A regional training authority is equipping college workshops with machine-tending and assembly cells, and buys by open tender. It needs a compact six-axis robot arm with its controller built in, because the cells have no room for a cabinet. Students teach the arm and college technicians maintain it. The tender therefore asks for wear parts from more than one supplier, repair with hand tools, and a way to free a trapped person without mains power.

The arm works eight hours a day indoors at 5 to 40 °C, among dust and occasional splashes. Cables and hoses outside the arm get caught on fixtures, so none are allowed. It should be a middle-priced product.

The maker is a machine builder with a small assembly shop. Tooling must pay for itself over a few hundred arms a year, and two fitters build each arm.

| Item | Target or limit |
|---|---|
| Volume | 300 a year |
| Reach to wrist centre | 900 mm |
| Payload | 6 kg, centre of gravity up to 50 mm ahead of the flange and 50 mm off its axis |
| Speed | at least 300°/s on every axis |
| Turn about the foot | at least 150° each way |
| Repeatability | ±0.05 mm |
| Mass | at most 60 kg |
| Floor space | 450 × 350 mm, fitted plugs included, leads excluded |
| Supply | 230 V single phase, 16 A outlet, at most 2300 W |
| Tool interface | ISO 9409-1-31.5-4-M5 |
| Services to the forearm | four 4 mm air tubes, one 8-core signal cable |
| Protection | IP54 |
| Safety | ISO 10218-1: two-channel stop, teaching at 250 mm/s at most |

# The design

**What the stretched arm asks of each joint**

I split the 900 mm into two equal links of 450 mm. The flange then stands 112 mm beyond the wrist centre, so the load's centre of gravity, up to 170 mm from the wrist centre, can be 1.07 m from the shoulder axis, J2. That position, with the arm level, sizes most of the machine.

I estimate the moving masses at 12.7 kg for the upper arm with its motors, 3.1 kg for the elbow, 3.4 kg for the forearm and 1.7 kg for the wrist. J2 must then hold 9.81 × (6 × 1.07 + 1.7 × 0.95 + 3.4 × 0.72 + 3.1 × 0.45 + 12.7 × 0.18) = 139 N m.

Planetary gearboxes would be cheaper, but 3 arcminutes of backlash at 1.07 m is 0.9 mm whenever the load reverses. I take strain wave reducers with built-in crossed roller bearings, and AC servos with standard flanges, brakes and absolute encoders. Frameless motors would make slimmer joints, but they tie the buyer to one supplier.

With 80% efficiency through the gears, the axes compare as follows:

| Axis | Holding load, N m | Motor gives, N m | Rated, N m |
|---|---|---|---|
| J2 | 139 | 2.39 × 81 × 0.8 = 155 | 150 |
| J3 | 54 | 1.27 × 80 × 0.8 = 81 | 80 |
| J4 | 11 | 0.48 × 80 × 0.8 = 31 | 28 |
| J5 | 11 | 0.32 × 0.8 × 100 × 0.8 = 20 | 16 |
| J6 | 3 | 0.32 × 50 × 0.8 = 13 | 11 |

J2's motor rides on the arm, so its 80:1 unit works as 81:1. Its brake holds 3.2 × 81 = 259 N m. J1 carries no weight about its axis. It uses the same 750 W motor as J2 and a hollow reducer of the same size, 32, with a 390 N m peak. The stretched arm has an inertia of about 11 kg m², so J1 could reach 300°/s in about 0.2 s, its rotor included.

**Getting eighteen lines through the joints**

The electronics go in the base. Behind the shoulder they would spare the motor leads the J1 twist, but J1 would have to swing their mass. In the base they stay still. The price is that eighteen cables and tubes rise through J1.

J1's motor therefore stands 70 mm beside the axis and drives a hollow reducer by a 1:1 belt. An acetal sleeve with a 30 mm bore lines the passage, and the lines fill 31% of it. A motor on the axis would block the way.

J2 is the opposite case. The motor plugs straight into its reducer in the right cheek, and the cables go round on the left. The left side also needs a bearing, since J1 at its peak puts up to 390 N m sideways into the arm. Over the 133 mm between the reducer's rollers and the support bearing that is 2.9 kN. The motor has to go in from this side, and its flange measures 102 mm over the corners. That sets a 110 mm bore in the arm's hub and a 120 × 136 × 8 bearing round it. The bearing sits in a separate, removable cheek plate.

J3's motor lies 190 mm back toward J2, which keeps its mass off the tip. It drives by a belt on the right, and the cables pass a hollow stub on the left. J5 follows the same scheme. In the elbow a 150 W motor sits beside the axis of the hollow J4 reducer. J6 is coupled directly inside the wrist.

At J4 ten lines share a 16.8 mm bore and fill 52% of it while twisting ±170°. This is the harness's tightest twist. Split bushes at J1 and J4, and clips along the arm, hold the bundle.

Each reducer's bearing fixes its axis. At J2, J3 and J5 one ring of the support bearing can slide, so that tolerances in width do not load the pair. A pilot centres each link on its reducer. At J1 and J2 the clocking dowel enters a radial slot, so it cannot fight the pilot. Friction carries the torque: eight M6 screws at 14 kN give 8 × 14,000 × 0.15 × 0.048 = 806 N m against 390.

**Turning past 150° with a soft stop**

The J1 buffers are 40 mm long, or 26° at their radius. Placed either side of a fixed pin, in the path of the stop screw, they would end travel at 145°. So the screw meets only a 12 mm pin, standing on a steel block that slides in the base's neck. The block presses a buffer against a cast lug. Contact comes at 171°, and the controller stops at 170°.

J2 lands forward on two rubber buffers. Backward the controller stops it at 75°, but it can't halt an arm whose brake has been freed, which would fall on past that. So a 20 mm steel bar in a polyurethane sleeve crosses the gap between the cheeks and meets the arm's back at 77°. At J2's peak torque it carries 390 / 0.043 = 9.1 kN, which bends it to about 220 MPa. A fall from upright at full stretch hits harder: it brings up to 139 × (1 − cos 77°) = 108 J, and over about 3 mm of give that is 36 kN, or some 870 MPa, which bends the bar for good. Forward the fall brings 139 × (1 − cos 110°) = 187 J to two buffers 6 mm high. Both stops need more strength and give before release. The bar is pressed into the removable cheek plate and comes out with it, since it would bar the way to the J1 screws.

**Links, covers and plates at 300 a year**

The base and the five links are A356 sand castings. Die-casting dies would not pay back at this volume, and milling hollow links from solid would turn most of the metal into chips. Sand asks for draft, 1.5° here, for cores with openings to support them, and for stock on the faces to be milled. Most walls are 4.5 to 6 mm. The upper arm's milled root runs 2 mm clear of each cheek, and the wrist, between milled prongs, 1 mm clear of each.

The J3 and J5 belts and part of the harness lie outside the cast decks, under moulded PC-ABS covers. Vacuum-formed shells need cheaper tools, but their screw seats and feet would have to be glued in. The forearm cover is symmetrical, so one mould serves both sides. The upper arm's back is curved, so its covers need a left and a right mould. Feet on the covers hold a 1.35 mm seam and squeeze 2 mm foam by a third.

Motor plates, tray and panel are laser-cut 6061. Slots in the motor plates let the motors slide to tighten their belts. The stubs are turned from C45 steel.

**A closed base full of electronics**

IP54 argues against vents. The boards stand on five upright aluminium plates on a tray, screwed to the rear panel. Heat goes from plate to tray, panel and casting, and a fan stirs the air inside. The whole drawer pulls out with the panel, and its leads have 250 mm to spare for that.

J1 alone at peak torque and 300°/s delivers 390 × 5.24 = 2040 W, and its motor must give more to cover the gear's losses. The outlet also feeds the losses and the 24 V supply. I take 90% efficiency from the mains filter to the drives, and 85% for the supply, which then draws 108 / 0.85 = 127 W. With 2300 W at the motors the outlet would have to give 2683 W. The controller therefore caps what the six motors draw at 1900 W, which makes 1900 / 0.9 + 127 = 2238 W, and full speed and peak torque are not available together on J1 or J2.

The stop circuit has two channels. A battery release box can take the pendant's place and free the brakes one by one; neither is in the model yet. Beside its buttons stands a warning to prop the arm before J2 or J3 is freed.

**Order of building**

The J1 reducer goes into the base from above. Its motor comes in through the rear opening and is lifted into place. Then come the shoulder, the J2 reducer from the right, and the upper arm and its motor from the left. Elbow, forearm and wrist follow. The harness is threaded before its contacts are clicked into their plugs. Drawer, encoder zeros and covers come last. For service, pins or key gauges reset every axis, and the encoder battery sits behind a small lid on the panel.

**Check against the brief**

- Volume: sand casting suits 300 a year. The payback of the five cover moulds and the two fitters' hours have to be costed.
- Reach: met, 450 + 450 = 900 mm.
- Payload: J3 to J6 hold it, by the table. For J2 it isn't shown: it has only 8% in hand at full stretch, by estimated masses, and the cables' weight comes out of that. The links must be weighed, and lightened if need be.
- Speed: the slowest axis, J2, is set for 355°/s. To be tested under load.
- Turn: met, 170° each way.
- Repeatability: to be tested.
- Mass: about 51 kg by estimate, to be weighed.
- Floor space: 400 × 314 mm with the bridging plug. The mains and pendant plugs may stand 59 mm out from the panel, to be checked; longer ones must be angled.
- Supply: not shown. The 2238 W at the cap rests on estimated efficiencies; they must be measured, and the cap lowered if they are worse.
- Tool flange and forearm services: met, with four M5 on a 31.5 mm circle, four 4 mm tubes and an 8-core cable. No line runs outside as far as the forearm's outlets. From there to the tool they would, and the buyer has to be asked about that.
- IP54: to be tested, after the panel's D-sub connectors are changed for sealed ones.
- Heat in the closed base at 40 °C: at the cap the filter, drives and supply lose 2238 − 1900 − 108 = 230 W there, and J1's motor, the braking resistor and part of the 24 V load add to that. The rise has to be worked out, then tested.
- ISO 10218-1 and the release box: provided for, and to be tested, J2's two stops with a falling arm and the 250 mm/s limit in teaching too. J1's stop must take ½ × 11 × 6.28² = 217 J at full speed plus its rotor's energy, and J3's a falling forearm; neither is worked out yet.
- Second sources: missed for the reducers. The motors have standard flanges, but a reducer from another maker must match these housings. Their seats and screw circles, and the reducers' lengths, inputs and rear threads, have to be settled on the drawings of two makers before the castings are released. The model below doesn't have that yet.
- Repair with hand tools: the main joints are screwed, but the pressed bearing rings need a puller.
- Price: not costed.

Two more weak spots remain. J4 to J6 have no mechanical stop and rely on the controller. J4 needs one, to save its harness. Once the release box frees the brake of J2 or J3, an arm that isn't propped can fall onto someone before it meets a stop. The box must come with a prop. The twisting harness at J4 needs a life test, and the reducers a life sum at eight hours a day.

design.py (build123d, millimetres) builds the pieces and their assembly, and ends with product, the parts list, where each made piece names the folder of its shop programs. Its other words: bodies: what moves as one, the first standing still; joins: how the copies of a body hold; joints: a tree, each at 0 in the pose drawn; couples: gears, screws, belts and cables; cables: drawn only; order: each copy with the way it comes from, and how far; show: about six seconds of the product at work; stands: false if it is held, hung or bolted down; mounted: what a wall, door or bench holds; yearly: how many are made in a year; spec: the ratings, loads, sizes and flows of such a product; drives: what moves each axis; tools: tool points with their payload; unit: two parts of one bought reducer or screw. Part 1 of 5:

FILE: design.py
"""Six-axis arm, 900 mm reach, 6 kg payload, with controller and drives in its base."""

import math
from functools import cache
from typing import NamedTuple

from build123d import *


# ---------------------------------------------------------------- axes and pose
J2_HEIGHT, ARM_LENGTH, FOREARM_LENGTH, FLANGE_REACH = 490, 450, 450, 112
J1_POSE, J2_POSE, J3_POSE, J5_POSE = -2.7, 39, 82.5, 90  # J2 from upright, J3 and J5 from straight, forward counted plus
DRAFT = math.tan(math.radians(1.5))  # the flat sides of the castings lean by this from their parting

# The links' frames have X along the link, Z along its hinge to the right, Y toward its back.
WORLD = Location()
SHOULDER = Rot(0, 0, J1_POSE)
J2_PLANE = Plane((0, 0, J2_HEIGHT), x_dir=(0, 0, 1), z_dir=(1, 0, 0))
CHEEK = SHOULDER * J2_PLANE.location
ARM = CHEEK * Rot(0, 0, -J2_POSE)
ELBOW = ARM * Pos(ARM_LENGTH, 0, 0) * Rot(0, 0, -J3_POSE)
WRIST = ELBOW * Pos(FOREARM_LENGTH, 0, 0) * Rot(0, 0, -J5_POSE)

# ---------------------------------------------------------------- outer sizes
BASE_TOP, BASE_BACK, PANEL_THICK, PANEL_FOOT, NECK_R, FOOT_THICK = 300, -161, 9.53, 5, 112, 19
BASE_ROWS = [(-166, 170, 273), (-100, 170, 278), (-44, 170, 282), (-20, 166, 283), (0, 154, 283), (12, 143, 283), (26, 131, 282), (42, 120, 281), (62, 102, 279)]  # y, half width, height
BASE_CORNER, TOWER_R = 45, 130  # the round front
REAR_FOOT = [(150, BASE_BACK, 0), (200, BASE_BACK, 5), (200, -110, 30), (150, -62, 0)]
FRONT_FEET = [(127, -10, 0), (127, 125, 45), (-127, 125, 45), (-127, -10, 0)]
ZERO_BLOCK, ZERO_PIN = (17, -141, 299), (0, -119)  # half width, back edge, top
NECK_COVE = (20, 274, -44)  # blends the neck into the hood behind it: radius, height of its foot, y where it runs out

SHOULDER_FOOT, LEDGE, CHEEK_R, CHEEK_IN, CHEEK_OUT, SHOULDER_HALF, PLATE_THICK = 302, 338, 80, 62, 110, 127, 9.53
SHOULDER_ROWS = [(296, 109.3, 109.5, 107.5), (LEDGE, 113.5, 106, 99), (360, 116.5, 97, 84), (400, 121, 85, 55), (450, 126, 82, 25), (J2_HEIGHT, SHOULDER_HALF, CHEEK_R, 15)]  # z, half width, half depth, corner
SADDLE = [(-125, 335, 0), (-74, 372, 30), (66, 387.4, 8), (98, 375.3, 0), (125, 325, 0)]  # y, z, radius; its front, which faces the upper arm at the end of its range
SHOULDER_COVER_ROWS = [(LEDGE + 1, 88, 41, 35, 92), (360, 87, 44, 27, 72), (400, 85, 48.5, 14, 50), (450, 82, 53.5, 6, 24), (J2_HEIGHT, CHEEK_R, 54.3, 5, 17)]  # z, half depth, height, lean, corner

ROOT_R, ROOT_HALF, TIP_R, FORK_IN, FORK_OUT = 80, 60, 60, 66, 84
ARM_BACK, ARM_FRONT = (205, -1011.5, 1100), (215, -860, -800)
WAIST_ROWS = [(-90, 63, -104, 104, 16), (10, 63, -102, 102, 16), (45, 61.5, -86, 94, 17), (85, 59.5, -71, 87.5, 18), (150, 59, -63.5, 89, 19), (178, 61, -62.5, 90, 20), (196, 66, -62, 90.5, 22), (208, 74, -61.5, 90.5, 26), (217, 86, -61.5, 90.5, 30), (231, 106, -62, 91.5, 30), (243, 124, -66, 95, 30)]  # x, half width, front, back, corner
FORK_BACK_ROWS = [(0, 330, 44, 344, 66), (22, 326, 42, 342, 66.5), (42, 306, 34, 338, 67), (62, 264, 28, 330, 68.5), (76, 239, 26, 324, 73), (96, 223, 26, 321, 81)]  # y, floor, its half width, knee, its half width
FORK_FRONT_ROWS = [(0, 330, 44, 344, 66), (-14, 320, 42, 342, 66.5), (-30, 290, 39, 337, 67.5), (-46, 258, 39, 332, 70), (-60, 236, 39, 326, 73), (-72, 222, 39, 322, 77)]  # clear of the forearm at the J3 stop, however J4 stands
ARM_COVER_END, ARM_COVER_CORNER = 218, 28
ARM_COVER_ROWS = [(0, 0), (9, 1.5), (18, 6), (26, 14.5), (31.5, 25.5), (34.3, 38)]  # height, inset

ELBOW_HALF, ELBOW_BACK, ELBOW_NOSE, NOSE_R, BARREL_R = 64, -60, 80, 50, 58
ELBOW_ROWS = [(-65, 64.5, -75, 75, 54), (-20, 63.5, -74, 71, 54), (15, 60, -73, 64, 54), (47, 55, -70, 55.5, 51), (61, 52, -61, 52, 49.5), (73, 48, -48, 48, 46.5)]  # x, half width, belly, top, corner
ELBOW_PAD = (38, 62, 58, 16, 20)  # x, top, length, width, half pitch of its threads
CAP_ROWS = [(0, 64.5, 75, 54), (12, 63.8, 74, 53.5), (22, 62, 70, 52.5), (29, 58, 64, 50.5), (34, 51.5, 55.5, 47), (37.3, 43, 44, 42)]  # height, half width, half height, corner
RING_D, DISC_D = 80, 45

FOREARM_ROOT, FOREARM_HALF, PRONG_IN, PRONG_R, FOREARM_WAIST = 81.5, 46, 39, 37, (167, 52)  # the waist: x, half the forearm's height
FOREARM_ROWS = [(76, 49.5, 49.5, 48), (88, 49.5, 50, 44), (106, 49, 52.6, 24), (124, 48.5, 53.3, 14), (170, 48.5, 53.3, 13), (300, 48.5, 48.6, 13), (390, 48.5, 45.3, 12), (440, 48.5, 45, 10), (495, 48.5, 45, 10)]  # x, half width, half height, corner
PRONG_ROWS = [(0, 407, 22, 409.5, 39), (12, 401, 18, 408.5, 39.3), (28, 385, 12, 403, 39.7), (44, 356, 9, 388, 40.1), (52, 340, 8, 380, 40.3)]  # as for the fork
HUMP = (117, 166, 21, 31, 46)  # tail, face, height of its axis, radii at tail and face
FOREARM_SEAM = (101, 1, 1, 9, 4)  # x, half width and depth of the groove, width and length of the notch in its top; wide enough to cast
FOREARM_COVER_R, FOREARM_CROWN, FOREARM_CREASE = 46, [(118, 13), (300, 27.3), (490, 16)], (11, 0.6)  # the ledge along its sides: how far under the crown, width
FOREARM_COVER_ROWS = [(0, 0), (8, 1), (16, 4.5), (22, 10), (26.5, 17.5), (29, 25)]

WRIST_R, WRIST_HALF, WRIST_WAIST, WRIST_NOSE, WRIST_NOSE_R = 36, 38, (-8, 15, 7), 71, 34  # waist: middle, half width, depth; the nose

WRIST_BOSS = (22, -32.5, WRIST_WAIST[0])  # of the screw in its throat

WALL, COVER_WALL, GASKET, SEAM = 5, 2.4, 2, 1.35  # the covers' feet hold the seam, and squeeze the foam by a third


# ---------------------------------------------------------------- outlines and lofts
def chained(bends):
    """A closed outline of arcs (start, middle, end) and corners (middle None), with straight lines between them."""
    edges = []
    for (a, mid, b), following in zip(bends, bends[1:] + bends[:1]):
        if mid is not None:
            edges.append(Edge.make_three_point_arc(a, mid, b))
        edges.append(Edge.make_line(b, following[0]))
    return Wire(edges)


def cornered(corners):
    """The polygon through corners (x, y, radius), rounded at each."""
    points, bends = [Vector(c[0], c[1]) for c in corners], []
    for k, (p, (_, _, r)) in enumerate(zip(points, corners)):
        a, b = (points[k - 1] - p).normalized(), (points[(k + 1) % len(points)] - p).normalized()
        half = math.acos(max(-1, a.dot(b))) / 2
        bends.append((p + a * (r / math.tan(half)), p + (a + b).normalized() * (r / math.sin(half) - r), p + b * (r / math.tan(half))) if r else (p, None, p))
    return chained(bends)


def belted(circles):
    """The outline of a band laid anticlockwise round circles (x, y, radius); a negative radius presses it in."""
    normals = [math.atan2(b[1] - a[1], b[0] - a[0]) - math.acos((a[2] - b[2]) / math.dist(a[:2], b[:2])) for a, b in zip(circles, circles[1:] + circles[:1])]
    bends = []
    for k, (x, y, r) in enumerate(circles):
        sweep = (normals[k] - normals[k - 1]) % math.tau - math.tau * (r < 0)
        a, mid, b = (Vector(x + r * math.cos(normals[k - 1] + f * sweep), y + r * math.sin(normals[k - 1] + f * sweep)) for f in (0, 0.5, 1))
        bends.append((a, mid if r else None, b))
    return chained(bends)


def oblong(x0, x1, y0, y1, r):
    return cornered([(x0, y0, r), (x1, y0, r), (x1, y1, r), (x0, y1, r)])


def drafted(half, low, high, r):
    """A rounded section of a casting: widest at the parting, from which its sides lean in."""
    return cornered([(half, 0, 0), (half - DRAFT * high, high, r), (DRAFT * high - half, high, r), (-half, 0, 0), (-half - DRAFT * low, low, r), (half + DRAFT * low, low, r)])


def prism(outline, z0, z1, plane=Plane.XY):
    return Solid.extrude(plane.offset(z0) * Face(outline), plane.z_dir * (z1 - z0))


def rod(d, z0, z1, plane=Plane.XY):
    return Solid.make_cylinder(d / 2, abs(z1 - z0), plane.offset(min(z0, z1)))


def on(x, y, plane=Plane.XY):
    return Plane(plane.from_local_coords((x, y, 0)), plane.x_dir, plane.z_dir)


def block(x0, x1, y0, y1, z0, z1):
    return Solid.make_box(abs(x1 - x0), abs(y1 - y0), abs(z1 - z0), Plane((min(x0, x1), min(y0, y1), min(z0, z1))))


def lathed(profile, plane=Plane.XY):
    """The profile (r, z) or (r, z, radius) revolved about the plane's normal."""
    return plane * Solid.revolve(Plane.XZ * Face(cornered([(*p, 0)[:3] for p in profile])), 360, Axis.Z)


def wedge(half, plane=Plane.XY, reach=200):
    """All that lies within half of the plane at the parting, with draft to both sides."""
    return plane * prism(drafted(half, -reach, reach, 0), -700, 700, along_x(0))


def along_x(x):
    return Plane((x, 0, 0), x_dir=(0, 0, -1), z_dir=(1, 0, 0))


def flowed(section, rows, count):
    """A smooth loft of section(*row): through rows at even steps, on curves that meet the given ones and never overshoot."""
    steps = [math.hypot(b[0] - a[0], 0.7 * max(abs(v - u) for u, v in zip(a[1:], b[1:]))) for a, b in zip(rows, rows[1:])]
    rates = [[(v - u) / h for u, v in zip(a, b)] for a, b, h in zip(rows, rows[1:], steps)]
    slopes = [rates[0], *([2 * p * q / (p + q) if p * q > 0 else 0 for p, q in zip(a, b)] for a, b in zip(rates, rates[1:])), rates[-1]]
    wires = []
    for i in range(count):
        s, k = i * sum(steps) / (count - 1), 0
        while k < len(steps) - 1 and s > steps[k]:
            s, k = s - steps[k], k + 1
        t, h = s / steps[k], steps[k]
        wires.append(section(*((1 + 2 * t) * (1 - t) ** 2 * a + t * (1 - t) ** 2 * h * p + t * t * (3 - 2 * t) * b + t * t * (t - 1) * h * q for a, b, p, q in zip(rows[k], rows[k + 1], slopes[k], slopes[k + 1]))))
    return Solid.make_loft(wires)


def slope_of(rows, k, column):
    a, b = rows[max(k - 1, 0)], rows[min(k + 1, len(rows) - 1)]
    return (b[column] - a[column]) / (b[0] - a[0])


def pillow(outline, rows, wall):
    """A cover's body: outline(inset) lofted through rows (height, inset); with a wall, the room under it."""
    if wall:
        leans = [math.atan(slope_of(rows, k, 1)) for k in range(len(rows))]
        rows = [(-1, wall - 0.1), *((h - wall * math.sin(a), d + wall * math.cos(a)) for (h, d), a in zip(rows[1:], leans[1:]))]
    return flowed(lambda h, d: Pos(0, 0, h) * outline(d), rows, 9)


def notch(rows, far, width, grow=0):
    """The gap of a fork with its scoop, on one side of the parting; grow: with the wall round it."""
    def section(y, floor, nose, knee, half):
        side = [(floor - 2 * grow, nose + 0.6 * grow, 0.6 * nose), (knee - grow, half + grow, 6), (knee + 26, width + grow + DRAFT * abs(y) + 0.01, 0), (far, width + grow + DRAFT * abs(y), 0)]
        return Plane.XZ.offset(-y) * cornered([(x, -z, r) for x, z, r in side] + side[::-1])
    return flowed(section, rows, 24)


# ---------------------------------------------------------------- the skins; with a wall, the room inside
def base_section(half, height, inset=0, foot=-4):
    top = half - inset - DRAFT * height
    return cornered([(inset - half + DRAFT * foot, foot, 0), (half - inset - DRAFT * foot, foot, 0), (top, height - inset - 0.06 * top, BASE_CORNER - inset), (0, height - inset, 5 * top), (-top, height - inset - 0.06 * top, BASE_CORNER - inset)])


@cache
def base_hood(wall=0):
    rows = [(y, half - wall * (math.hypot(1, slope_of(BASE_ROWS, k, 1)) - 1), top) for k, (y, half, top) in enumerate(BASE_ROWS)]
    return flowed(lambda y, half, top: Plane.XZ.offset(-y) * base_section(half, top, wall, -4 - wall), rows, 20)


@cache
def base_skin():
    (half, back, top), (r, low, end) = ZERO_BLOCK, NECK_COVE
    with BuildPart() as skin:
        add(base_hood())
        add(lathed([(0, -4), (TOWER_R, -4), (TOWER_R - 5, 272, 5), (NECK_R + 0.6, 276, 9), (NECK_R, BASE_TOP + 3), (0, BASE_TOP + 3)]))
        for foot in (REAR_FOOT, [(-x, y, r) for x, y, r in REAR_FOOT], FRONT_FEET):
            extrude(Pos(0, 0, -4) * Face(cornered(foot)), FOOT_THICK + 4, dir=(0, 0, 1), taper=1.5)
        cove = lathed([(NECK_R - 4, low - 6), (NECK_R + r + 1, low - 6), (NECK_R + r + 1, low - 1), (NECK_R + 0.8, low, r), (NECK_R - 2, BASE_TOP), (NECK_R - 4, BASE_TOP)])
        add(cove & prism(cornered([(BASE_BACK, low - 8, 0), (end + 4, low - 8, 0), (end - 6, BASE_TOP + 2, 0), (BASE_BACK, BASE_TOP + 2, 0)]), -140, 140, Plane.YZ))
        flank = [(half + 13, 268, 0), (half + 13, 271, 0), (half + 0.7, 272.5, 10), (half, top, 2)]
        add(prism(cornered(flank + [(-x, z, r) for x, z, r in flank[::-1]]), NECK_R - 6, -BASE_BACK - 4, Plane.XZ) & prism(cornered([(-100, 260, 0), (-100, 310, 0), (back + 10, 310, 0), (BASE_BACK, top - 22, 0), (BASE_BACK, 260, 0)]), -40, 40, Plane.YZ))
    return skin.part


@cache
def shoulder_body(wall=0):
    return flowed(lambda z, a, b, r: Pos(0, 0, z) * drafted(a - wall, wall - b, b - wall, r - wall), SHOULDER_ROWS, 16)


def saddle_gap(wall=0):
    """The room between the cheeks, over the saddle; with a wall, grown by it."""
    side = prism(cornered([(y, z - 1.2 * wall, r) for y, z, r in SADDLE] + [(125, 600, 0), (-125, 600, 0)]), -140, 140, Plane.YZ)
    halves = []
    for y in (-126, 126):
        half = (side & prism(cornered([(-140, 0, 0), (CHEEK_IN + wall, 0, 0), (CHEEK_IN + wall + DRAFT * 126, y, 0), (-140, y, 0)]), 290, 610)).solid()
        halves.append(half.fillet(7 + wall, [e for e in half.edges() if e.bounding_box().min.X > 0 and e.bounding_box().max.Z < 400]))
    return halves


@cache
def shoulder_skin():
    with BuildPart() as skin:
        add(shoulder_body())
        add(rod(2 * CHEEK_R, CHEEK_IN - 5, CHEEK_OUT + 6, J2_PLANE) & wedge(CHEEK_OUT + 4, J2_PLANE) & block(0, 200, -99, 99, J2_HEIGHT, 600))
        add(saddle_gap(), mode=Mode.SUBTRACT)
    return skin.part


def arm_profile(inset=0):
    return belted([(x, y, r - inset) for x, y, r in ((0, 0, ROOT_R), ARM_FRONT, (ARM_LENGTH, 0, TIP_R), ARM_BACK)])


@cache
def arm_skin(wall=0, half=FORK_OUT + 5):
    rows = [(x, w - wall * min(math.hypot(1, slope_of(WAIST_ROWS, k, 1)), 1.7), low + wall, high - wall, r - wall) for k, (x, w, low, high, r) in enumerate(WAIST_ROWS)]
    waist = flowed(lambda x, *s: along_x(x) * drafted(*s), rows, 28)
    with BuildPart() as skin:
        add(prism(arm_profile(wall), -half, half))
        add(wedge(FORK_OUT + 4), mode=Mode.INTERSECT)
        add(block(rows[0][0] + 1, rows[-1][0] - 1, -130, 130, -130, 130) - waist, mode=Mode.SUBTRACT)
        for side in (FORK_BACK_ROWS, FORK_FRONT_ROWS):
            add(notch(side, ARM_LENGTH + 70, FORK_IN, wall), mode=Mode.SUBTRACT)
    return skin.part


def arm_cover_outline(inset=0):
    r = ARM_COVER_CORNER - 0.6 * inset
    x, (cx, cy, big) = ARM_COVER_END + inset + r, ARM_BACK
    back = cy + math.sqrt((big - inset - r + 0.02) ** 2 - (x - cx) ** 2)
    return belted([(x, inset + r - TIP_R, r), (ARM_LENGTH, 0, TIP_R - inset), (cx, cy, big - inset), (x, back, r)])


@cache
def elbow_body(wall=0):
    return flowed(lambda x, w, low, high, r: along_x(x) * drafted(w - wall, low + wall, high - wall, r - wall), ELBOW_ROWS, 12)


@cache
def elbow_skin():
    x, top, length, width, _ = ELBOW_PAD
    with BuildPart() as skin:
        add(elbow_body())
        add(rod(2 * BARREL_R, -ELBOW_HALF - 4, ELBOW_HALF + 4) & wedge(ELBOW_HALF + 3))
        add(rod(2 * NOSE_R, BARREL_R + 1, ELBOW_NOSE + 4, along_x(0)))
        with BuildSketch(Plane((x, top, 0), x_dir=(0, 0, 1), z_dir=(0, -1, 0))):
            SlotOverall(length, width)
        extrude(amount=18, taper=-6)
        with BuildSketch(Plane((x, ELBOW_ROWS[3][2] - 3, 0), z_dir=(0, 1, 0))):  # boss of the drain screw
            Circle(7)
        extrude(amount=7, taper=-6)
    return skin.part


def cap_body(wall=0):
    rows = CAP_ROWS
    if wall:
        leans = [math.atan(-slope_of(rows, k, 2)) for k in range(len(rows))]
        rows = [(-1, *(v - wall for v in rows[0][1:])), *((r[0] - wall * math.sin(a), *(v - wall * math.cos(a) for v in r[1:])) for r, a in zip(rows[1:], leans[1:]))]
    return flowed(lambda h, a, b, r: Pos(0, 0, h) * oblong(-a, a, -b, b, r), rows, 9)


def forearm_profile(inset=0):
    x, half = FOREARM_WAIST
    return belted([(50, inset - half, 0), (x, 500 - half, 500 - inset), (FOREARM_LENGTH, 0, PRONG_R - inset), (x, half - 500, 500 - inset), (50, half - inset, 0)])


def hump(wall=0):
    tail, face, y, r0, r1 = HUMP
    lean = math.tan(math.radians(15))
    cone = Solid.make_cone(r0 - wall, r1 - wall + 3, face + 10 - tail, Plane((tail, y, 0), z_dir=(1, 0, 0)))
    return cone & prism(cornered([(tail + 3 * wall, 44 - wall, 0), (face - wall + lean * (10 + wall), 44 - wall, 0), (face - wall - lean * 26, 80, 0), (tail + 3 * wall, 80, 0)]), 2 * wall - 39, 39 - 2 * wall)


def hump_ramp(wall=0):
    """The hollow before the hump, in which the plugs lie."""
    face, lean = HUMP[1], math.tan(math.radians(15))
    return Solid.make_loft([Plane.XZ.offset(wall - y) * oblong(face + lean * (54 - y) - wall, x + wall, -half - wall, half + wall, 2 + wall) for y, x, half in ((46.5, face + 9, 27.5), (54, face + 56, 30))], ruled=True)


@cache
def forearm_skin(wall=0, half=FOREARM_HALF + 4.5):
    with BuildPart() as skin:
        add(flowed(lambda x, w, h, r: along_x(x) * drafted(w - wall, wall - h, h - wall, r - wall), FOREARM_ROWS, 32))
        add(prism(forearm_profile(wall), -half, half), mode=Mode.INTERSECT)
        for side in (1, -1):
            add(notch([(side * y, *rest) for y, *rest in PRONG_ROWS], FOREARM_LENGTH + 50, PRONG_IN, wall), mode=Mode.SUBTRACT)
        add(hump(wall))
        add(hump_ramp(wall), mode=Mode.SUBTRACT)
    return skin.part


def forearm_cover_outline(inset=0):
    return belted([(FOREARM_WAIST[0], 0, FOREARM_COVER_R - inset), (FOREARM_LENGTH, 0, PRONG_R - inset)])


def under_crown(drop):
    crown = [Vector(x, h - drop) for x, h in FOREARM_CROWN]
    return prism(chained([tuple(crown), *((p, None, p) for p in (Vector(crown[2].X, -5), Vector(crown[0].X, -5)))]), -60, 60, Plane.XZ)


def forearm_cover_body(wall=0):
    body, (drop, ledge) = pillow(forearm_cover_outline, FOREARM_COVER_ROWS, wall), FOREARM_CREASE
    if wall:
        return body & under_crown(wall)
    return (body & under_crown(drop)) + (pillow(lambda inset: forearm_cover_outline(inset + ledge), FOREARM_COVER_ROWS, 0) & under_crown(0))


def shoulder_cover_body(wall=0):
    """In the cover's frame: X up from J2, Z outward from its rim."""
    def corners(half, height, lean, r):
        slope, foot = math.tan(math.radians(lean)), -bool(wall)
        half, height = half - wall * math.hypot(1, slope), height - wall
        return [(half - slope * foot, foot, 0), (half - slope * height, height, r - wall)]

    def section(z, *row):
        side = corners(*row)
        return Plane.YZ.offset(z - J2_HEIGHT) * cornered(side + [(-y, h, r) for y, h, r in side[::-1]])
    side = corners(*SHOULDER_COVER_ROWS[-1][1:])
    head = Solid.revolve(Plane.YZ * Face(cornered(side + [(0, side[1][1], 0), (0, side[0][1], 0)])), 180, Axis((0, 0, 0), (0, 0, -1)))
    end = SHOULDER_COVER_ROWS[0][0] - J2_HEIGHT + wall
    return flowed(section, SHOULDER_COVER_ROWS, 12).fuse(head) - prism(cornered([(end - 9, -3, 0), (end + 0.1, -3, 0), (end + 1.1, 60, 0), (end - 9, 60, 0)]), -99, 99, Plane.XZ)


@cache
def wrist_skin():
    middle, half, depth = WRIST_WAIST
    end = WRIST_HALF + 3
    with BuildPart() as skin:
        add(lathed([(0, -end), (WRIST_R, -end), (WRIST_R, middle - half, 10), (WRIST_R - depth - 1.5, middle, 11), (WRIST_R, middle + half, 10), (WRIST_R, end), (0, end)]))
        add(lathed([(0, 8), (26, 8), (31.5, 26, 20), (WRIST_NOSE_R, 52, 60), (WRIST_NOSE_R, WRIST_NOSE + 3), (0, WRIST_NOSE + 3)], along_x(0)))
        with BuildSketch(Plane(WRIST_BOSS, z_dir=(0, 1, 0))):
            Circle(3.5)
        extrude(amount=8, taper=-8)
    return skin.part


# ---------------------------------------------------------------- machined features
PITCH = {3: 0.5, 4: 0.7, 5: 0.8, 6: 1, 8: 1, 10: 1.5, 12: 1, 14: 1, 16: 1, 18: 1, 20: 1, 22: 1, 23: 1}  # M8, and from M12 on: the fine threads of connectors
CLEAR = {3: 3.4, 4: 4.5, 5: 5.5, 6: 6.6}
HEAD = {3: 5.5, 4: 7, 5: 8.5, 6: 10, 10: 16}
SUNK_HEAD = {3: 6.72, 4: 8.96}  # ISO 10642
LEAD_IN, SLIP, PRESS, TIGHT = 0.5, 0.03, 0.01, 0.02  # chamfer of a fit; what comes off a pilot, is added to a journal, and comes off a seat in aluminium
SLOT_PLAY = (1.5, 2 * SLIP)  # of a dowel in its slot: along, across


def circle_of(pcd, count, start=0, centre=(0, 0)):
    return at_angles(pcd, [start + k * 360 / count for k in range(count)], centre)


def at_angles(pcd, angles, centre=(0, 0)):
    return [(centre[0] + pcd / 2 * math.cos(math.radians(a)), centre[1] + pcd / 2 * math.sin(math.radians(a))) for a in angles]


def moved(spots, at):
    return [(at[0] + x, at[1] + y) for x, y in spots]


def both_sides(spots):
    return [(x, side * y) for x, y in spots for side in (1, -1)]


class Side(NamedTuple):
    """A face that tools come at: at height z over the plane, looking along (1) or against (-1) its normal."""
    z: float
    way: int = 1
    plane: Plane = Plane.XY

    def sunk(self, depth):
        return self._replace(z=self.z - self.way * depth)

    def frame(self, x=0, y=0):
        return Plane(self.plane.from_local_coords((x, y, self.z)), self.plane.x_dir, self.plane.z_dir * self.way)


class Holes(NamedTuple):
    """Drilled, reamed, tapped or flat-bottomed holes; a blind one is drilled deeper than it is tapped or reamed."""
    side: Side
    spots: list
    d: float
    depth: float
    kind: str = "drill"
    through: bool = True
    counterbore: tuple = ()  # diameter, depth
    countersink: float = 0  # diameter

    def solids(self):
        r, over = self.d / 2, 0.5
        mouth = [(r, over)]
        if self.counterbore:
            mouth = [(self.counterbore[0] / 2, 20), (self.counterbore[0] / 2, -self.counterbore[1]), (r, -self.counterbore[1])]
        if self.countersink:
            mouth = [(self.countersink / 2, over), (self.countersink / 2, 0), (r, r - self.countersink / 2)]
        end = [(r, -self.depth - over * self.through), (0, -self.depth - over * self.through)]
        if self.kind == "tap" and not self.through:
            core, floor = r - PITCH[self.d] / 2, -self.depth - 2 * PITCH[self.d]
            end = [end[0], (core, -self.depth), (core, floor), (0, floor - 0.6 * core)]
        if self.kind == "ream" and not self.through:
            core, floor = r - 0.1, -self.depth - 0.6
            end = [end[0], (core, -self.depth), (core, floor), (0, floor - 0.6 * core)]
        cutter = lathed([(0, mouth[0][1]), *mouth, *end])
        return [self.side.frame(*spot) * cutter for spot in self.spots]

    def places(self, frame, lift=0):
        return [frame * self.side.sunk(-lift).frame(*spot).location for spot in self.spots]


class Seat(NamedTuple):
    """A stepped bore: (diameter, depth) from the face inward, with a lead-in at each of its fits."""
    side: Side
    steps: list
    fits: tuple = ()
    centre: tuple = (0, 0)
    over: float = 6  # stock above the face

    def solids(self):
        profile, top = [(0, self.over)], self.over
        for k, (d, depth) in enumerate(self.steps):
            edge = top if k else 0
            profile += [(d / 2 + LEAD_IN, top)] * (top != edge) + [(d / 2 + LEAD_IN, edge), (d / 2, edge - LEAD_IN)] if d in self.fits else [(d / 2, top)]
            profile.append((d / 2, top := -depth))
        return [lathed([*profile, (0, top)], self.side.frame(*self.centre))]


class Spigot(NamedTuple):
    """A round face out to reach, with a stepped hub left standing on it: (diameter, height), the last with a lead-in."""
    side: Side
    reach: float
    steps: list
    over: float = 16

    def solids(self):
        profile, low = [(0, self.over), (self.reach / 2, self.over), (self.reach / 2, 0)], 0
        for d, height in self.steps:
            profile += [(d / 2, low), (d / 2, low := height)]
        profile[-1:] = [(d / 2, low - LEAD_IN), (d / 2 - LEAD_IN, low), (0, low)]
        return [lathed(profile, self.side.frame())]


class Flat(NamedTuple):
    """A milled face or pocket floor: x0, x1, y0, y1 and corner radius; open: no wall stands round it."""
    side: Side
    box: tuple
    over: float = 7
    open: bool = True

    def solids(self):
        ends = sorted((self.side.z, self.side.z + self.side.way * self.over))
        return [prism(oblong(*self.box), *ends, self.side.plane)]


class BackFace(NamedTuple):
    """A round face for screw heads, cut from behind through a bore."""
    side: Side
    d: float
    bore: float
    over: float = 3

    def solids(self):
        return [rod(self.d, 0, self.over, self.side.frame())]


class Groove(NamedTuple):
    """A groove as wide as its cutter, along a path of lines and arcs."""
    side: Side
    path: Wire
    width: float
    depth: float

    def outline(self, inset=0):
        half = self.width / 2 - inset
        return Face(self.path.offset_2d(half), [self.path.offset_2d(-half)] if self.path.is_closed else [])

    def solids(self):
        return [Solid.extrude(self.side.plane.offset(self.side.sunk(self.depth).z) * self.outline(), self.side.frame().z_dir * (self.depth + 1))]


def key_slot(side, y0, y1, depth):
    """Takes the 5 mm key of the gauge that sets an axis to zero."""
    return Flat(side.sunk(depth), (-2.5, 2.5, y0, y1, 2.45), depth + 1, False)


def tapped(side, spots, m, depth, through=False):
    return Holes(side, spots, m, depth, "tap", through)


def countersunk(side, spots, m, depth):
    return Holes(side, spots, CLEAR[m], depth, countersink=SUNK_HEAD[m])


def machine(features):
    """Cuts the features into the part that is being built."""
    for kinds in ((Flat, Spigot), (Seat, BackFace), (Groove,), (Holes,)):
        if cutters := [solid for feature in features if isinstance(feature, kinds) for solid in feature.solids()]:
            add(cutters, mode=Mode.SUBTRACT)


# ---------------------------------------------------------------- drive units
class Reducer(NamedTuple):
    """A strain wave unit; z = 0 is its output face, and lip, nose, flange and tail follow downward."""
    name: str
    lip: float
    nose: tuple  # diameter, length
    flange: tuple  # diameter, thickness
    tail: tuple  # diameter, length
    screws: tuple  # circle, count, first angle, thread
    output: tuple  # diameter, circle, angles, thread, its depth
    dowel: tuple  # clocks the link on the output: angle on that circle, diameter, length
    shaft: tuple  # diameter, bore, length beyond the tail
    cup: tuple  # the flexspline's diameter, and the depth of its rim
    grams: tuple  # housing, output, input
    posts: tuple = (0, (), 3)  # threads in its back: circle, angles, thread
    sunk: float = 0  # counterbores in the flange's front; negative: in its back
    coupling: tuple = ()  # for a motor's shaft: mouth and floor of the keyed bore, end screw
    keepers: tuple = ()  # angles of sunk M4 screws between the flange's others

    @property
    def near(self):
        return self.lip + self.nose[1]

    @property
    def far(self):
        return self.near + self.flange[1]

    @property
    def length(self):
        return self.far + self.tail[1]

    @property
    def hub(self):
        return self.output[4] + 4

    def flange_spots(self, centre=(0, 0)):
        return circle_of(*self.screws[:3], centre)

    def output_spots(self):
        return at_angles(*self.output[1:3])

    def output_threads(self):
        return tapped(Side(0), self.output_spots(), *self.output[3:])

    def dowel_hole(self, side, depth, fit=TIGHT, through=True):
        return Holes(side, at_angles(self.output[1], self.dowel[:1]), self.dowel[1] + fit, depth, "ream", through)

    def dowel_slot(self, side, depth):
        """A through slot that points at the axis, for a dowel on x: the pilot alone centres the link, and the dowel only clocks it."""
        angle, d, _ = self.dowel
        box = (middle + way * (d + play) / 2 for middle, play in zip(at_angles(self.output[1], [angle])[0], SLOT_PLAY) for way in (-1, 1))
        return Flat(side.sunk(depth + 0.5), (*box, 2.5), depth + 1, False)

    def dowel_seat(self):
        return self.dowel_hole(Side(0), self.dowel[2] / 2, -PRESS, False)

    def keeper_holes(self):
        return Holes(Side(-self.far, -1), at_angles(self.screws[0], self.keepers), CLEAR[4], self.flange[1], counterbore=(7.5, 4.5))

    def post_threads(self):
        circle, angles, m = self.posts
        return tapped(Side(-self.length, -1), at_angles(circle, angles), m, m + 4) if circle < self.tail[0] else tapped(Side(-self.far, -1), at_angles(circle, angles), m, self.flange[1], True)


class Servo(NamedTuple):
    """An AC servo motor; z = 0 is its flange's face, the shaft points up."""
    name: str
    side: float
    length: float
    flange: tuple  # thickness, diameter over its corners
    pilot: tuple  # diameter, height
    screws: tuple  # circle, thread
    shaft: tuple  # diameter, length, thread in its end
    brake: float  # length
    encoder: tuple  # diameter, length
    grams: tuple  # stator, rotor, brake, encoder

    def spots(self, centre=(0, 0)):
        return circle_of(self.screws[0], 4, 45, centre)

    def flange_holes(self):
        return Holes(Side(-self.flange[0], -1), self.spots(), CLEAR[self.screws[1]], self.flange[0])

    def end_thread(self):
        return tapped(Side(self.shaft[1]), [(0, 0)], self.shaft[2], 2.2 * self.shaft[2])

    def sockets(self):
        """The places of its power plug and its encoder plug: at the back of a large one, at the side of a small one."""
        if self.side > 40:
            return [Plane((0, y, -self.length), x_dir=(1, 0, 0), z_dir=(0, 0, -1)).location for y in (-7.5, 6)]
        return [Plane((self.encoder[0] / 2, 0, self.encoder[1] / 2 - self.length + z), x_dir=(0, 0, 1), z_dir=(1, 0, 0)).location for z in (5.2, -3.2)]

    def noses(self):
        """Width and depth of those two sockets: six contacts each, at 4.2 or 3 mm pitch and at 2."""
        return [(10, 12) if self.side > 40 else (7, 9), (5, 7)]


PAIRS = [quarter + off for quarter in (0, 90, 180, 270) for off in (-15, 15)]
EIGHT = [22.5 + 45 * k for k in range(8)]
J1_GEAR = Reducer("strain wave reducer, hollow high-torque unit 32, 80 to 1, 153 N m, bore 36", 4, (114, 22), (142, 12), (110, 20), (132, 12, 0, 5), (106, 96, [a + 45 for a in PAIRS], 6, 12), (180, 6, 16), (45, 36, 18), (80, 50), (2300, 800, 380), (96, (30, 150, 210, 330), 5))
J2_GEAR = J1_GEAR._replace(name="strain wave reducer, high-torque unit 32, 80 to 1, 153 N m, keyed bore 19", output=(106, 96, PAIRS, 6, 12), dowel=(0, 6, 16), keepers=(45, 135, 225, 315), shaft=(32, 19, 0), grams=(2200, 800, 260), posts=(0, (), 3), coupling=(0, -25, 6))
J3_GEAR = Reducer("strain wave reducer, high-torque unit 25, 80 to 1, 82 N m, input shaft 14", 4, (80, 18), (98, 8), (72, 10), (89, 12, 15, 4), (72, 50, [way * 30 * k for way in (1, -1) for k in range(1, 6)], 5, 9), (0, 5, 12), (14, 0, 14), (62, 35), (950, 360, 150))
J4_GEAR = Reducer("strain wave reducer, hollow high-torque unit 17, 80 to 1, 29 N m, bore 21", 3, (62, 12), (80, 7), (60, 20), (72, 12, 15, 3), (54, 44, EIGHT, 4, 9), (0, 4, 10), (26, 21, 14), (43, 36), (520, 130, 90), (50, (0, 90, 180), 3))
J5_GEAR = Reducer("strain wave reducer, flat unit 17, 100 to 1, 16 N m, input shaft 10", 2.5, (52, 15), (66, 5), (30, 1.5), (59, 8, 22.5, 3), (44, 31.5, [30 * k for k in range(1, 12)], 3, 6.5), (0, 3, 8), (10, 0, 9.5), (40, 19.5), (210, 90, 45), (59, (0,), 3), -2)
J6_GEAR = J5_GEAR._replace(name="strain wave reducer, flat unit 17, 50 to 1, 11 N m, keyed bore 8", output=(44, 31.5, (75, 105, 165, 195, 255, 285), 3, 6.5), dowel=(22.5, 3, 8), shaft=(14, 8, 0), posts=(0, (), 3), sunk=2, coupling=(-24, -5.5, 3))
SERVO_750 = Servo("AC servo motor 230 V 750 W, 2.39 N m, with 24 V brake of 3.2 N m and 17-bit absolute encoder", 80, 122, (8, 102), (70, 3), (90, 5), (19, 35, 6), 32, (66, 22), (1550, 620, 620, 110))
SERVO_400 = Servo("AC servo motor 230 V 400 W, 1.27 N m, with 24 V brake and 17-bit absolute encoder", 60, 118, (6.5, 80), (50, 3), (70, 4), (14, 30, 4), 30, (52, 22), (850, 320, 350, 80))
SERVO_150 = Servo("AC servo motor 230 V 150 W, 0.48 N m, with 24 V brake and 17-bit absolute encoder", 40, 96, (5, 52), (30, 2.5), (46, 3), (8, 25, 3), 24, (32, 20), (360, 110, 150, 30))
SERVO_100 = SERVO_150._replace(name="AC servo motor 230 V 100 W, 0.32 N m, with 24 V brake and 17-bit absolute encoder", length=86, grams=(270, 80, 150, 30))

# Where the reducers' output faces lie on their axes, and how far each belted motor stands off
J1_FACE, J2_FACE, J3_FACE, J4_FACE, J5_FACE, J6_FACE = 305, 57, 52, 92, 28.5, 99.5
J1_SPAN, J3_SPAN, J4_SPAN, J5_SPAN = 70, 190, 40.5, 150
J3_AT, J5_AT = (ARM_LENGTH, 0), (FOREARM_LENGTH, 0)
J3_MOTOR_AT, J5_MOTOR_AT = (ARM_LENGTH - J3_SPAN, 0), (FOREARM_LENGTH - J5_SPAN, 0)
J2_BEARING, J3_BEARING, J5_BEARING = (120, 136, 8), (60, 78, 10), (40, 52, 7)
# The reducers' own bearings fix the axes, so each support bearing has one ring that slides: the outer at J2, the inner at J3 and J5
J2_BORE, J3_BORE, J5_BORE, FLOAT = J2_BEARING[1] + SLIP, J3_BEARING[1] - TIGHT, J5_BEARING[1] - TIGHT, 0.5
J1_SLEEVE, J4_SLEEVE, SLEEVE_FLANGE = (34, 30, 76), (19.8, 16.8, 36), 2  # outside, bore, flange

# At 171 degrees either way the head of an M10 screw under the shoulder meets the pin of a steel block, which slides in the base's neck against a buffer and a cast lug
# The pin is pressed flush with the block's underside: it ends 3 under the shoulder's foot and takes 7 of the head, give or take the cast floor's 1
STOP_R, STOP_PIN, STOP_TRACK, STOP_HALF, STOP_THICK, STOP_BUFFER, STOP_LUG = 88, (12, 30), (75, 97), 20, 19.05, 40, 16  # track: radii; half length of the block; lengths of buffer and lug
STOP_MIDDLE = sum(STOP_TRACK) / 2
BLOCK_ANGLE, BUFFER_ANGLE = (math.degrees(math.atan(half / STOP_MIDDLE)) for half in (STOP_HALF, STOP_BUFFER / 2))
STOP_BUFFERS = [Rot(0, 0, way * (BLOCK_ANGLE + BUFFER_ANGLE)) for way in (1, -1)]
STOP_LUGS = [Rot(0, 0, way * (BLOCK_ANGLE + 2 * BUFFER_ANGLE)) * Pos(-way * (STOP_LUG / 2 + 2), 0) for way in (1, -1)]
# Half a degree past either end of J3 a pin in the left cheek meets a pad in the end of a groove in the elbow; J2 lands forward on two buffers
J3_RANGE, J3_STOP_R, J3_STOP_PIN, J3_GROOVE, J2_BUFFER = (-120, 140), 49.5, (8, 24), (9.525, 6), (15, 6, 5)  # pin: diameter, length; groove: width, depth; buffer: diameter, height, thread
J3_PAD_ANGLES = [180 + end + way * (0.5 + math.degrees(math.asin(J3_STOP_PIN[0] / 2 / J3_STOP_R))) for end, way in zip(J3_RANGE, (-1, 1))]
# At 77 degrees backward the upper arm's back meets a sleeved bar, which is pressed into the cheek plate and enters the right cheek
J2_STOP_BAR, J2_STOP_SLEEVE, J2_STOP_AT = (20, 152), (30, 120), (-85.5, 60)  # diameter, length; place in the cheeks' frame
# With the covers off, a pin goes through both links of J2, J3 and J5 at zero; J1, J4 and J6 are set by a gauge in key slots
J2_ZERO, J3_ZERO, J5_ZERO = at_angles(148, [135]), at_angles(2 * J3_STOP_R, [20]), at_angles(60, [90])

# ---------------------------------------------------------------- covers' screws: x, y and the way their slots open
ARM_COVER_SCREWS = [(*at_angles(109, [a], J3_AT)[0], a) for a in (0, 76, -76)] + [(231, 74, 135), (231, -47, -135)]
FOREARM_COVER_SCREWS = [(127, 0, 180), (305, 36, 90), (305, -36, -90)]
FOREARM_TIP_SCREW = (FOREARM_LENGTH + J5_GEAR.screws[0] / 2, 0, 0)
SHOULDER_COVER_SCREWS = [(74, 0, 0), *((x, side * y, side * 90) for x, y in ((0, 74), (-85, 77.5), (-143, 78)) for side in (1, -1))]
CAP_SCREWS = [(sx * 51.6, sy * 44.7, math.degrees(math.atan2(sy, sx * 1.7))) for sx in (1, -1) for sy in (1, -1)]
PANEL_SCREWS = [(0, 266), *((side * x, z) for x, z in ((134, 256), (160, 158), (163.5, 11.5)) for side in (1, -1))]
SILL_SCREW = (0, 9.5)  # under the earth screw; it passes through an eye of the panel's gasket


def spots_of(screws):
    return [s[:2] for s in screws]


# ---------------------------------------------------------------- base
BASE_WALL, BASE_FLOOR, DECK, DECK_THICK, HATCH_D, BOTTOM_PLATE = 6, 10, J1_FACE - J1_GEAR.far, 11, 224, (249, 2.66)
PANEL_IN = BASE_BACK + PANEL_THICK
BASE_UNDER, BASE_OVER, BASE_REAR = Side(0, -1), Side(BASE_TOP), Side(-PANEL_IN, 1, Plane.XZ)
FLOOR_BOLTS, FOOT_DOWEL = [(186, -134.5), (-186, -134.5), (102, 101), (-102, 101)], (186, -116)  # M12
BOTTOM_THREADS = tapped(BASE_UNDER.sunk(3), circle_of(238, 6), 4, BASE_FLOOR - 3, True)
J1_THREADS = tapped(Side(DECK), J1_GEAR.flange_spots(), 5, DECK_THICK, True)
BASE_EARTH_THREADS = tapped(Side(DECK + 2), [(-65, -65), (65, -65)], 5, DECK_THICK + 2, True)
BASE_EARTH_FACES = Holes(BASE_UNDER.sunk(DECK - DECK_THICK - 3), BASE_EARTH_THREADS.spots, 20, 3, "flat", False)
NECK_SEAL, BOTTOM_RING, SILL, DOWEL = (214, 5), (HATCH_D + 0.6, 230.4), 12.6, 5  # seat of the lip seal; the gasket's diameters; the drawer slides in on the sill
PANEL_GROOVE = Groove(BASE_REAR, base_section(170, 273.5, 13.2, SILL - 2.2), 4.763, SEAM)
PANEL_DOWELS = Holes(BASE_REAR, [(-162.5, 80), (162.5, 80)], DOWEL - TIGHT, 8, "ream", False)
ZERO_THREAD = tapped(Side(ZERO_BLOCK[2]), [ZERO_PIN], 4, 9)
PANEL_THREADS, SILL_THREAD = tapped(BASE_REAR, PANEL_SCREWS, 4, 8), tapped(BASE_REAR.sunk(SEAM), [SILL_SCREW], 3, 7)
GASKET_EYE = Holes(BASE_REAR, [SILL_SCREW], 8, SEAM, "flat", False)
BASE_CUTS = [
    Flat(BASE_UNDER, (-202, 202, -170, 132, 0)), Seat(BASE_UNDER, [(BOTTOM_PLATE[0] + 1, 3), (BOTTOM_RING[1] + 0.6, 3 + SEAM)]), BOTTOM_THREADS,
    Holes(BASE_UNDER, FLOOR_BOLTS, 13.5, FOOT_THICK), Holes(BASE_UNDER, [(-FOOT_DOWEL[0], FOOT_DOWEL[1])], 8, FOOT_THICK, "ream"),
    Flat(BASE_UNDER.sunk(FOOT_THICK + 0.5), (FOOT_DOWEL[0] - 5.5, FOOT_DOWEL[0] + 5.5, FOOT_DOWEL[1] - 4, FOOT_DOWEL[1] + 4, 3.9), FOOT_THICK + 1, False),
    Flat(BASE_OVER, (-116, 116, -116, 116, 0)), Seat(BASE_OVER, [NECK_SEAL], NECK_SEAL[:1]), Seat(Side(DECK), [(146, 0), (J1_GEAR.tail[0], 14)], (J1_GEAR.tail[0],)), J1_THREADS,
    BASE_EARTH_FACES, BASE_EARTH_THREADS, ZERO_THREAD,
    Flat(BASE_REAR, (-170.6, 170.6, -14, 298, 9), 13, False), Flat(BASE_REAR.sunk(15), (-153, 153, SILL, SILL + 20, 8), 15, False), PANEL_GROOVE, GASKET_EYE, PANEL_THREADS, SILL_THREAD, PANEL_DOWELS]


@cache
def base_rough():
    with BuildPart() as rough:
        add(base_skin())
        add(lathed([(0, DECK + 2), (NECK_R - 9.5, DECK + 2, 4), (NECK_R - 8, BASE_TOP + 5), (0, BASE_TOP + 5)]), mode=Mode.SUBTRACT)
        for place in STOP_LUGS:  # lugs of the J1 stop
            lug = Solid.make_loft([Pos(0, 0, z) * oblong(-STOP_LUG / 2 - lean, STOP_LUG / 2 + lean, STOP_TRACK[0] + 1 - lean, NECK_R - 6 + lean, 3) for z, lean in ((DECK + 1, 0.6), (DECK + 2 + STOP_THICK, 0))], ruled=True)
            add(place * lug)
        back = [(BASE_BACK - 2.6, -9, 0), (BASE_BACK - 1.8, FOOT_THICK + 1, 0), (PANEL_IN - 7.5, FOOT_THICK + 5, 0), (PANEL_IN - 2, BASE_TOP + 9, 0), (-190, BASE_TOP + 9, 0), (-190, -9, 0)]
        add(prism(cornered(back), -210, 210, Plane.YZ), mode=Mode.SUBTRACT)
    return rough.part


@cache
def base_core():
    under, r = DECK - DECK_THICK, TOWER_R - BASE_WALL
    with BuildPart() as core:
        add(base_hood(BASE_WALL))
        add(lathed([(0, 0), (r, 0), (r - 5, under + 6, 8), (0, under + 6)]))
        add(lathed([(0, under), (74, under, 6), (84, under + 5, 6), (NECK_R - 3, under + 5, 8), (NECK_R + 2, 290), (0, 290)]), mode=Mode.SUBTRACT)
        add([lathed([(0, under - 2), (8, under - 2, 3), (12, under + 8), (0, under + 8)], on(*at)) for at in BASE_EARTH_THREADS.spots], mode=Mode.SUBTRACT)  # bosses of the earth studs
        add([block(-200, 200, -200, 200, -20, BASE_FLOOR), block(-200, 200, -200, PANEL_IN + 13, -20, 300)], mode=Mode.SUBTRACT)
        add([block(x - 6, x + 6, PANEL_IN, -10, 0, SILL - 1) for x in (-128, 128)], mode=Mode.SUBTRACT)  # runners of the drawer
        add(prism(base_section(170, 273.5, 15, SILL + 2), -PANEL_IN - 14, -BASE_BACK + 4, Plane.XZ))  # behind the panel
        add([rod(HATCH_D, -6, BASE_FLOOR + 1), rod(J1_GEAR.tail[0] - 5, under - 1, DECK + 3)])
    return core.part


def make_base():
    with BuildPart() as part:
        add(base_rough())
        add(base_core(), mode=Mode.SUBTRACT)
        machine(BASE_CUTS)
    return part.part


# ---------------------------------------------------------------- shoulder
SHOULDER_WALL, SHOULDER_HUB, J2_SEAT = 6, 316, J2_FACE + J2_GEAR.near  # the floor is as thick as the hub: it bears the arm's whole moment
SHOULDER_UNDER, CHEEK_RIGHT, CHEEK_LEFT = Side(SHOULDER_FOOT, -1), Side(CHEEK_OUT, 1, J2_PLANE), Side(-CHEEK_IN, -1, J2_PLANE)
SADDLE_SLOPE = (SADDLE[2][1] - SADDLE[1][1]) / (SADDLE[2][0] - SADDLE[1][0])
SADDLE_PLANE = Plane((0, 0, SADDLE[1][1] - SADDLE[1][0] * SADDLE_SLOPE), x_dir=(1, 0, 0), z_dir=(0, -SADDLE_SLOPE, 1))

BUFFER_SLOPE = (SADDLE[3][1] - SADDLE[2][1]) / (SADDLE[3][0] - SADDLE[2][0])
BUFFER_PLANE = Plane((0, *SADDLE[2][:2]), x_dir=(1, 0, 0), z_dir=(0, -BUFFER_SLOPE, 1))
LID, LID_WINDOW, CABLE_WINDOW = (55, 61, 3.04), 48.5, (-146, -122, -29, 29, 9)
LID_REBATE, LID_FOAM = (52.5, 2), 3  # half width, depth
CHEEK_MARK = (62, 74, 3.175, 1.5)  # the slot in the top of the right cheek: from, to, width, depth
J1_OUTPUT_HOLES = Holes(Side(J1_FACE, -1), J1_GEAR.output_spots(), CLEAR[6], SHOULDER_HUB - J1_FACE)
SHOULDER_STOP_THREAD = tapped(SHOULDER_UNDER, [(0, -STOP_R)], 10, 27.5)
SHOULDER_EARTH_THREAD = tapped(Side(J1_FACE, -1), [(43, 0)], 5, SHOULDER_HUB - J1_FACE, True)
J2_THREADS = tapped(Side(J2_SEAT, 1, J2_PLANE), J2_GEAR.flange_spots(), 5, 13)
J2_KEEPER_THREADS = tapped(Side(J2_SEAT, 1, J2_PLANE), J2_GEAR.keeper_holes().spots, 4, 13.5)
PLATE_THREADS = tapped(CHEEK_LEFT, both_sides([(-127, 41), (-140, 60)]), 6, 12)
PLATE_DOWELS = Holes(CHEEK_LEFT, both_sides([(-143, 43)]), DOWEL - TIGHT, 9, "ream", False)
LID_THREADS = tapped(Side(0, 1, SADDLE_PLANE), both_sides([(40, 56.5), (-40, 56.5)]), 3, 8, True)
J2_BUFFER_THREADS = tapped(Side(0, 1, BUFFER_PLANE), [(-22, 13), (22, 13)], J2_BUFFER[2], 8, True)
SHOULDER_CUTS = [
    Flat(SHOULDER_UNDER, (-114, 114, -114, 114, 0)), Seat(SHOULDER_UNDER, [(J1_GEAR.output[0], 3), (J1_SLEEVE[2] + 0.2, 3 + SLEEVE_FLANGE), (66, 17)], (J1_GEAR.output[0],)),
    BackFace(Side(SHOULDER_HUB), 110, 66), J1_OUTPUT_HOLES, J1_GEAR.dowel_slot(J1_OUTPUT_HOLES.side, J1_OUTPUT_HOLES.depth), SHOULDER_STOP_THREAD, SHOULDER_EARTH_THREAD, key_slot(SHOULDER_UNDER, -116, -102, 4),
    Seat(CHEEK_RIGHT, [(2 * CHEEK_R + 1, 0), (J2_GEAR.flange[0] + 1, CHEEK_OUT - J2_SEAT), (J2_GEAR.nose[0], CHEEK_OUT - CHEEK_IN + 0.5)], (J2_GEAR.flange[0] + 1, J2_GEAR.nose[0]), over=18), J2_THREADS, J2_KEEPER_THREADS,
    Flat(CHEEK_LEFT, (LEDGE - J2_HEIGHT, -70, -125, 125, 9), 54, False), PLATE_THREADS, PLATE_DOWELS, LID_THREADS, J2_BUFFER_THREADS,
    Holes(Side(CHEEK_IN, -1, J2_PLANE), [J2_STOP_AT], J2_STOP_BAR[0] + 0.5, 20, "flat", False)]


def lid_outline(half):
    return oblong(-half, half, -half, half, 14 + half - LID_WINDOW)


@cache
def shoulder_rough():
    x, z = -CHEEK_IN - 4.5, LEDGE + 4.5
    with BuildPart() as rough:
        add(shoulder_skin())
        for y in (-120, 120):  # the place of the cheek plate, and the foot
            add(Solid.make_loft([Plane.XZ.offset(-v) * oblong(-150, x + DRAFT * abs(v), z - DRAFT * abs(v), 500, 4) for v in (0, y)], ruled=True), mode=Mode.SUBTRACT)
        add(prism(cornered([(0, SHOULDER_FOOT - 4.5, 0), (120, SHOULDER_FOOT - 1.4, 0), (120, 280, 0), (-120, 280, 0), (-120, SHOULDER_FOOT - 1.4, 0)]), -120, 120, Plane.YZ), mode=Mode.SUBTRACT)
        start, end, width, depth = CHEEK_MARK  # cast as a vee
        add(prism(cornered([(CHEEK_R - depth, 0, 0), (CHEEK_R + depth, width, 0), (CHEEK_R + depth, -width, 0)]), start - 1, end, J2_PLANE), mode=Mode.SUBTRACT)
    return rough.part


@cache
def shoulder_core():
    floor = SHOULDER_HUB + 2
    with BuildPart() as core:
        add(shoulder_body(SHOULDER_WALL))
        add(saddle_gap(SHOULDER_WALL), mode=Mode.SUBTRACT)
        add(rod(260, 280, floor), mode=Mode.SUBTRACT)
        add(lathed([(0, 300), (12, 300), (10, floor + 21, 4), (0, floor + 21)], on(0, -STOP_R)), mode=Mode.SUBTRACT)  # boss of the stop screw
        add(prism(oblong(-150, 18 - CHEEK_IN, LEDGE - 7, 600, 5), -130, 130, Plane.XZ), mode=Mode.SUBTRACT)  # wall of the cheek plate
        add(rod(2 * CHEEK_R - 2, 40, 140, J2_PLANE), mode=Mode.SUBTRACT)
        add(block(-140, 140, -99, 99, 425, 600), mode=Mode.SUBTRACT)
        add(block(40, 88, -99, -40, 384, 430), mode=Mode.SUBTRACT)  # boss of the J2 stop bar
        add([prism(lid_outline(LID_WINDOW), -55, 2, SADDLE_PLANE), prism(lid_outline(LID_REBATE[0]), -LID_REBATE[1], 2, SADDLE_PLANE)])
        add([prism(oblong(*CABLE_WINDOW), -CHEEK_IN - 7, -40, J2_PLANE), rod(61, SHOULDER_FOOT - 6, SHOULDER_HUB + 3)])
        add(lathed([(0, CHEEK_IN - 2), (54.5, CHEEK_IN - 2), (54.5, J2_SEAT + 2.5), (69, J2_SEAT + 2.5, 3), (69, SHOULDER_HALF + 2), (0, SHOULDER_HALF + 2)], J2_PLANE))
    return core.part


def make_shoulder():
    with BuildPart() as part:
        add(shoulder_rough())
        add(shoulder_core(), mode=Mode.SUBTRACT)
        machine(SHOULDER_CUTS)
    return part.part


# ---------------------------------------------------------------- upper arm
J2_MOTOR_FACE, HUB_BORE, J3_SEAT, J3_STUB_SEAT, FORK_DECK = 47, 110, J3_FACE + J3_GEAR.near, 76, 8
ROOT_RIGHT, ROOT_LEFT, FORK_RIGHT, FORK_LEFT = Side(ROOT_HALF), Side(-ROOT_HALF, -1), Side(FORK_OUT), Side(-FORK_OUT, -1)
J3_STUB, J3_STUB_CIRCLE = (85, 6, 66, 50), 76  # flange, its thickness, pilot, bore
J2_OUTPUT_HOLES = Holes(Side(J2_FACE), J2_GEAR.output_spots(), CLEAR[6], J2_FACE - J2_MOTOR_FACE)
J3_THREADS = tapped(Side(J3_SEAT), J3_GEAR.flange_spots(J3_AT), 4, J3_SEAT - FORK_IN, True)
J3_PLATE_THREADS = tapped(FORK_RIGHT, both_sides([(250, 38.5), (284, 38.5)]), 4, FORK_DECK, True)
J3_STUB_THREADS = tapped(Side(-J3_STUB_SEAT, -1), circle_of(J3_STUB_CIRCLE, 6, 0, J3_AT), 4, J3_STUB_SEAT - FORK_IN, True)
ARM_CLIP_THREAD = tapped(FORK_LEFT, [(303, 1)], 4, FORK_DECK + 0.5)
ARM_EARTH_THREAD = tapped(FORK_LEFT, [(303, 28)], 4, FORK_DECK + 0.5)
J3_STOP_HOLE = Holes(FORK_LEFT, at_angles(2 * J3_STOP_R, [180], J3_AT), J3_STOP_PIN[0] - TIGHT, FORK_OUT - FORK_IN, "ream")
ARM_COVER_THREADS = [tapped(side, spots_of(ARM_COVER_SCREWS), 3, 8.5) for side in (FORK_RIGHT, FORK_LEFT)]
ARM_CUTS = [
    Seat(ROOT_RIGHT, [(200, 0), (J2_GEAR.output[0], ROOT_HALF - J2_FACE), (SERVO_750.pilot[0], 16)], (J2_GEAR.output[0],)), BackFace(Side(J2_MOTOR_FACE, -1), 110, SERVO_750.pilot[0]),
    J2_OUTPUT_HOLES, J2_GEAR.dowel_slot(J2_OUTPUT_HOLES.side, J2_OUTPUT_HOLES.depth), Holes(ROOT_LEFT, J2_ZERO, 4, 4, "ream", False), tapped(Side(J2_FACE), SERVO_750.spots(), 5, J2_FACE - J2_MOTOR_FACE, True),
    Spigot(ROOT_LEFT, 200, [(J2_BEARING[0] + 5, CHEEK_IN - ROOT_HALF), (J2_BEARING[0], CHEEK_IN - ROOT_HALF + J2_BEARING[2])]), Seat(ROOT_LEFT.sunk(-10), [(HUB_BORE, 19)], (HUB_BORE,)),
    *(Flat(side, (205, 515, -65, 92, 0)) for side in (FORK_RIGHT, FORK_LEFT)),
    Seat(FORK_RIGHT, [(J3_GEAR.flange[0] + 1, FORK_OUT - J3_SEAT), (J3_GEAR.nose[0], 18.5)], (J3_GEAR.nose[0],), J3_AT), J3_THREADS, J3_PLATE_THREADS,
    Seat(FORK_LEFT, [(J3_STUB[0] + 1, FORK_OUT - J3_STUB_SEAT), (J3_STUB[2], 18.5)], (J3_STUB[2],), J3_AT), J3_STUB_THREADS, ARM_CLIP_THREAD, *ARM_COVER_THREADS,
    ARM_EARTH_THREAD, J3_STOP_HOLE, Holes(FORK_LEFT, moved(J3_ZERO, J3_AT), 4, FORK_OUT - FORK_IN, "ream")]


@cache
def arm_rough():
    with BuildPart() as rough:
        add(arm_skin())
        add(rod(J2_BEARING[0] + 9, -76, -50) & wedge(74))  # hub of the support bearing
    return rough.part


@cache
def arm_core():
    deck, pocket = FORK_OUT - FORK_DECK, cornered([(312, -47, 10), (388, -47, 10), (388, 56, 10), (350, 60, 0), (312, 58, 10)])
    with BuildPart() as core:
        add(arm_skin(WALL, deck))
        add(prism(cornered([(-99, -53, 0), (130, -53, 0), (130, -90, 0), (302, -90, 0), (302, -56, 4), (335, -56, 0), (335, 56, 0), (302, 56, 4), (302, 90, 0), (130, 90, 0), (130, 53, 0), (-99, 53, 0)]), -110, 110, Plane.XZ), mode=Mode.INTERSECT)
        add(lathed([(0, J2_MOTOR_FACE - 2), (58, J2_MOTOR_FACE - 2, 3), (64, 56), (0, 56)]), mode=Mode.SUBTRACT)  # wall of the J2 motor
        for x, y, _ in ARM_COVER_SCREWS[3:]:
            add([rod(10, way * (deck - 5), way * FORK_OUT, on(x, y)) for way in (1, -1)], mode=Mode.SUBTRACT)
        add([rod(SERVO_750.pilot[0] - 5, 40, 66), rod(HUB_BORE - 5, -76, -50)])
        add([prism(oblong(227, 294, -32, 32, 7), deck - 6, 90), prism(oblong(238, 294, -36, 42, 12), -90, 6 - deck)])  # J3 motor, cables
        add([prism(pocket, FORK_IN + 8, 90), prism(pocket, -90, -FORK_IN - 8)])
        add([rod(J3_GEAR.nose[0] - 5, 63, 90, on(*J3_AT)), rod(J3_STUB[2] - 5, -90, -63, on(*J3_AT))])
    return core.part
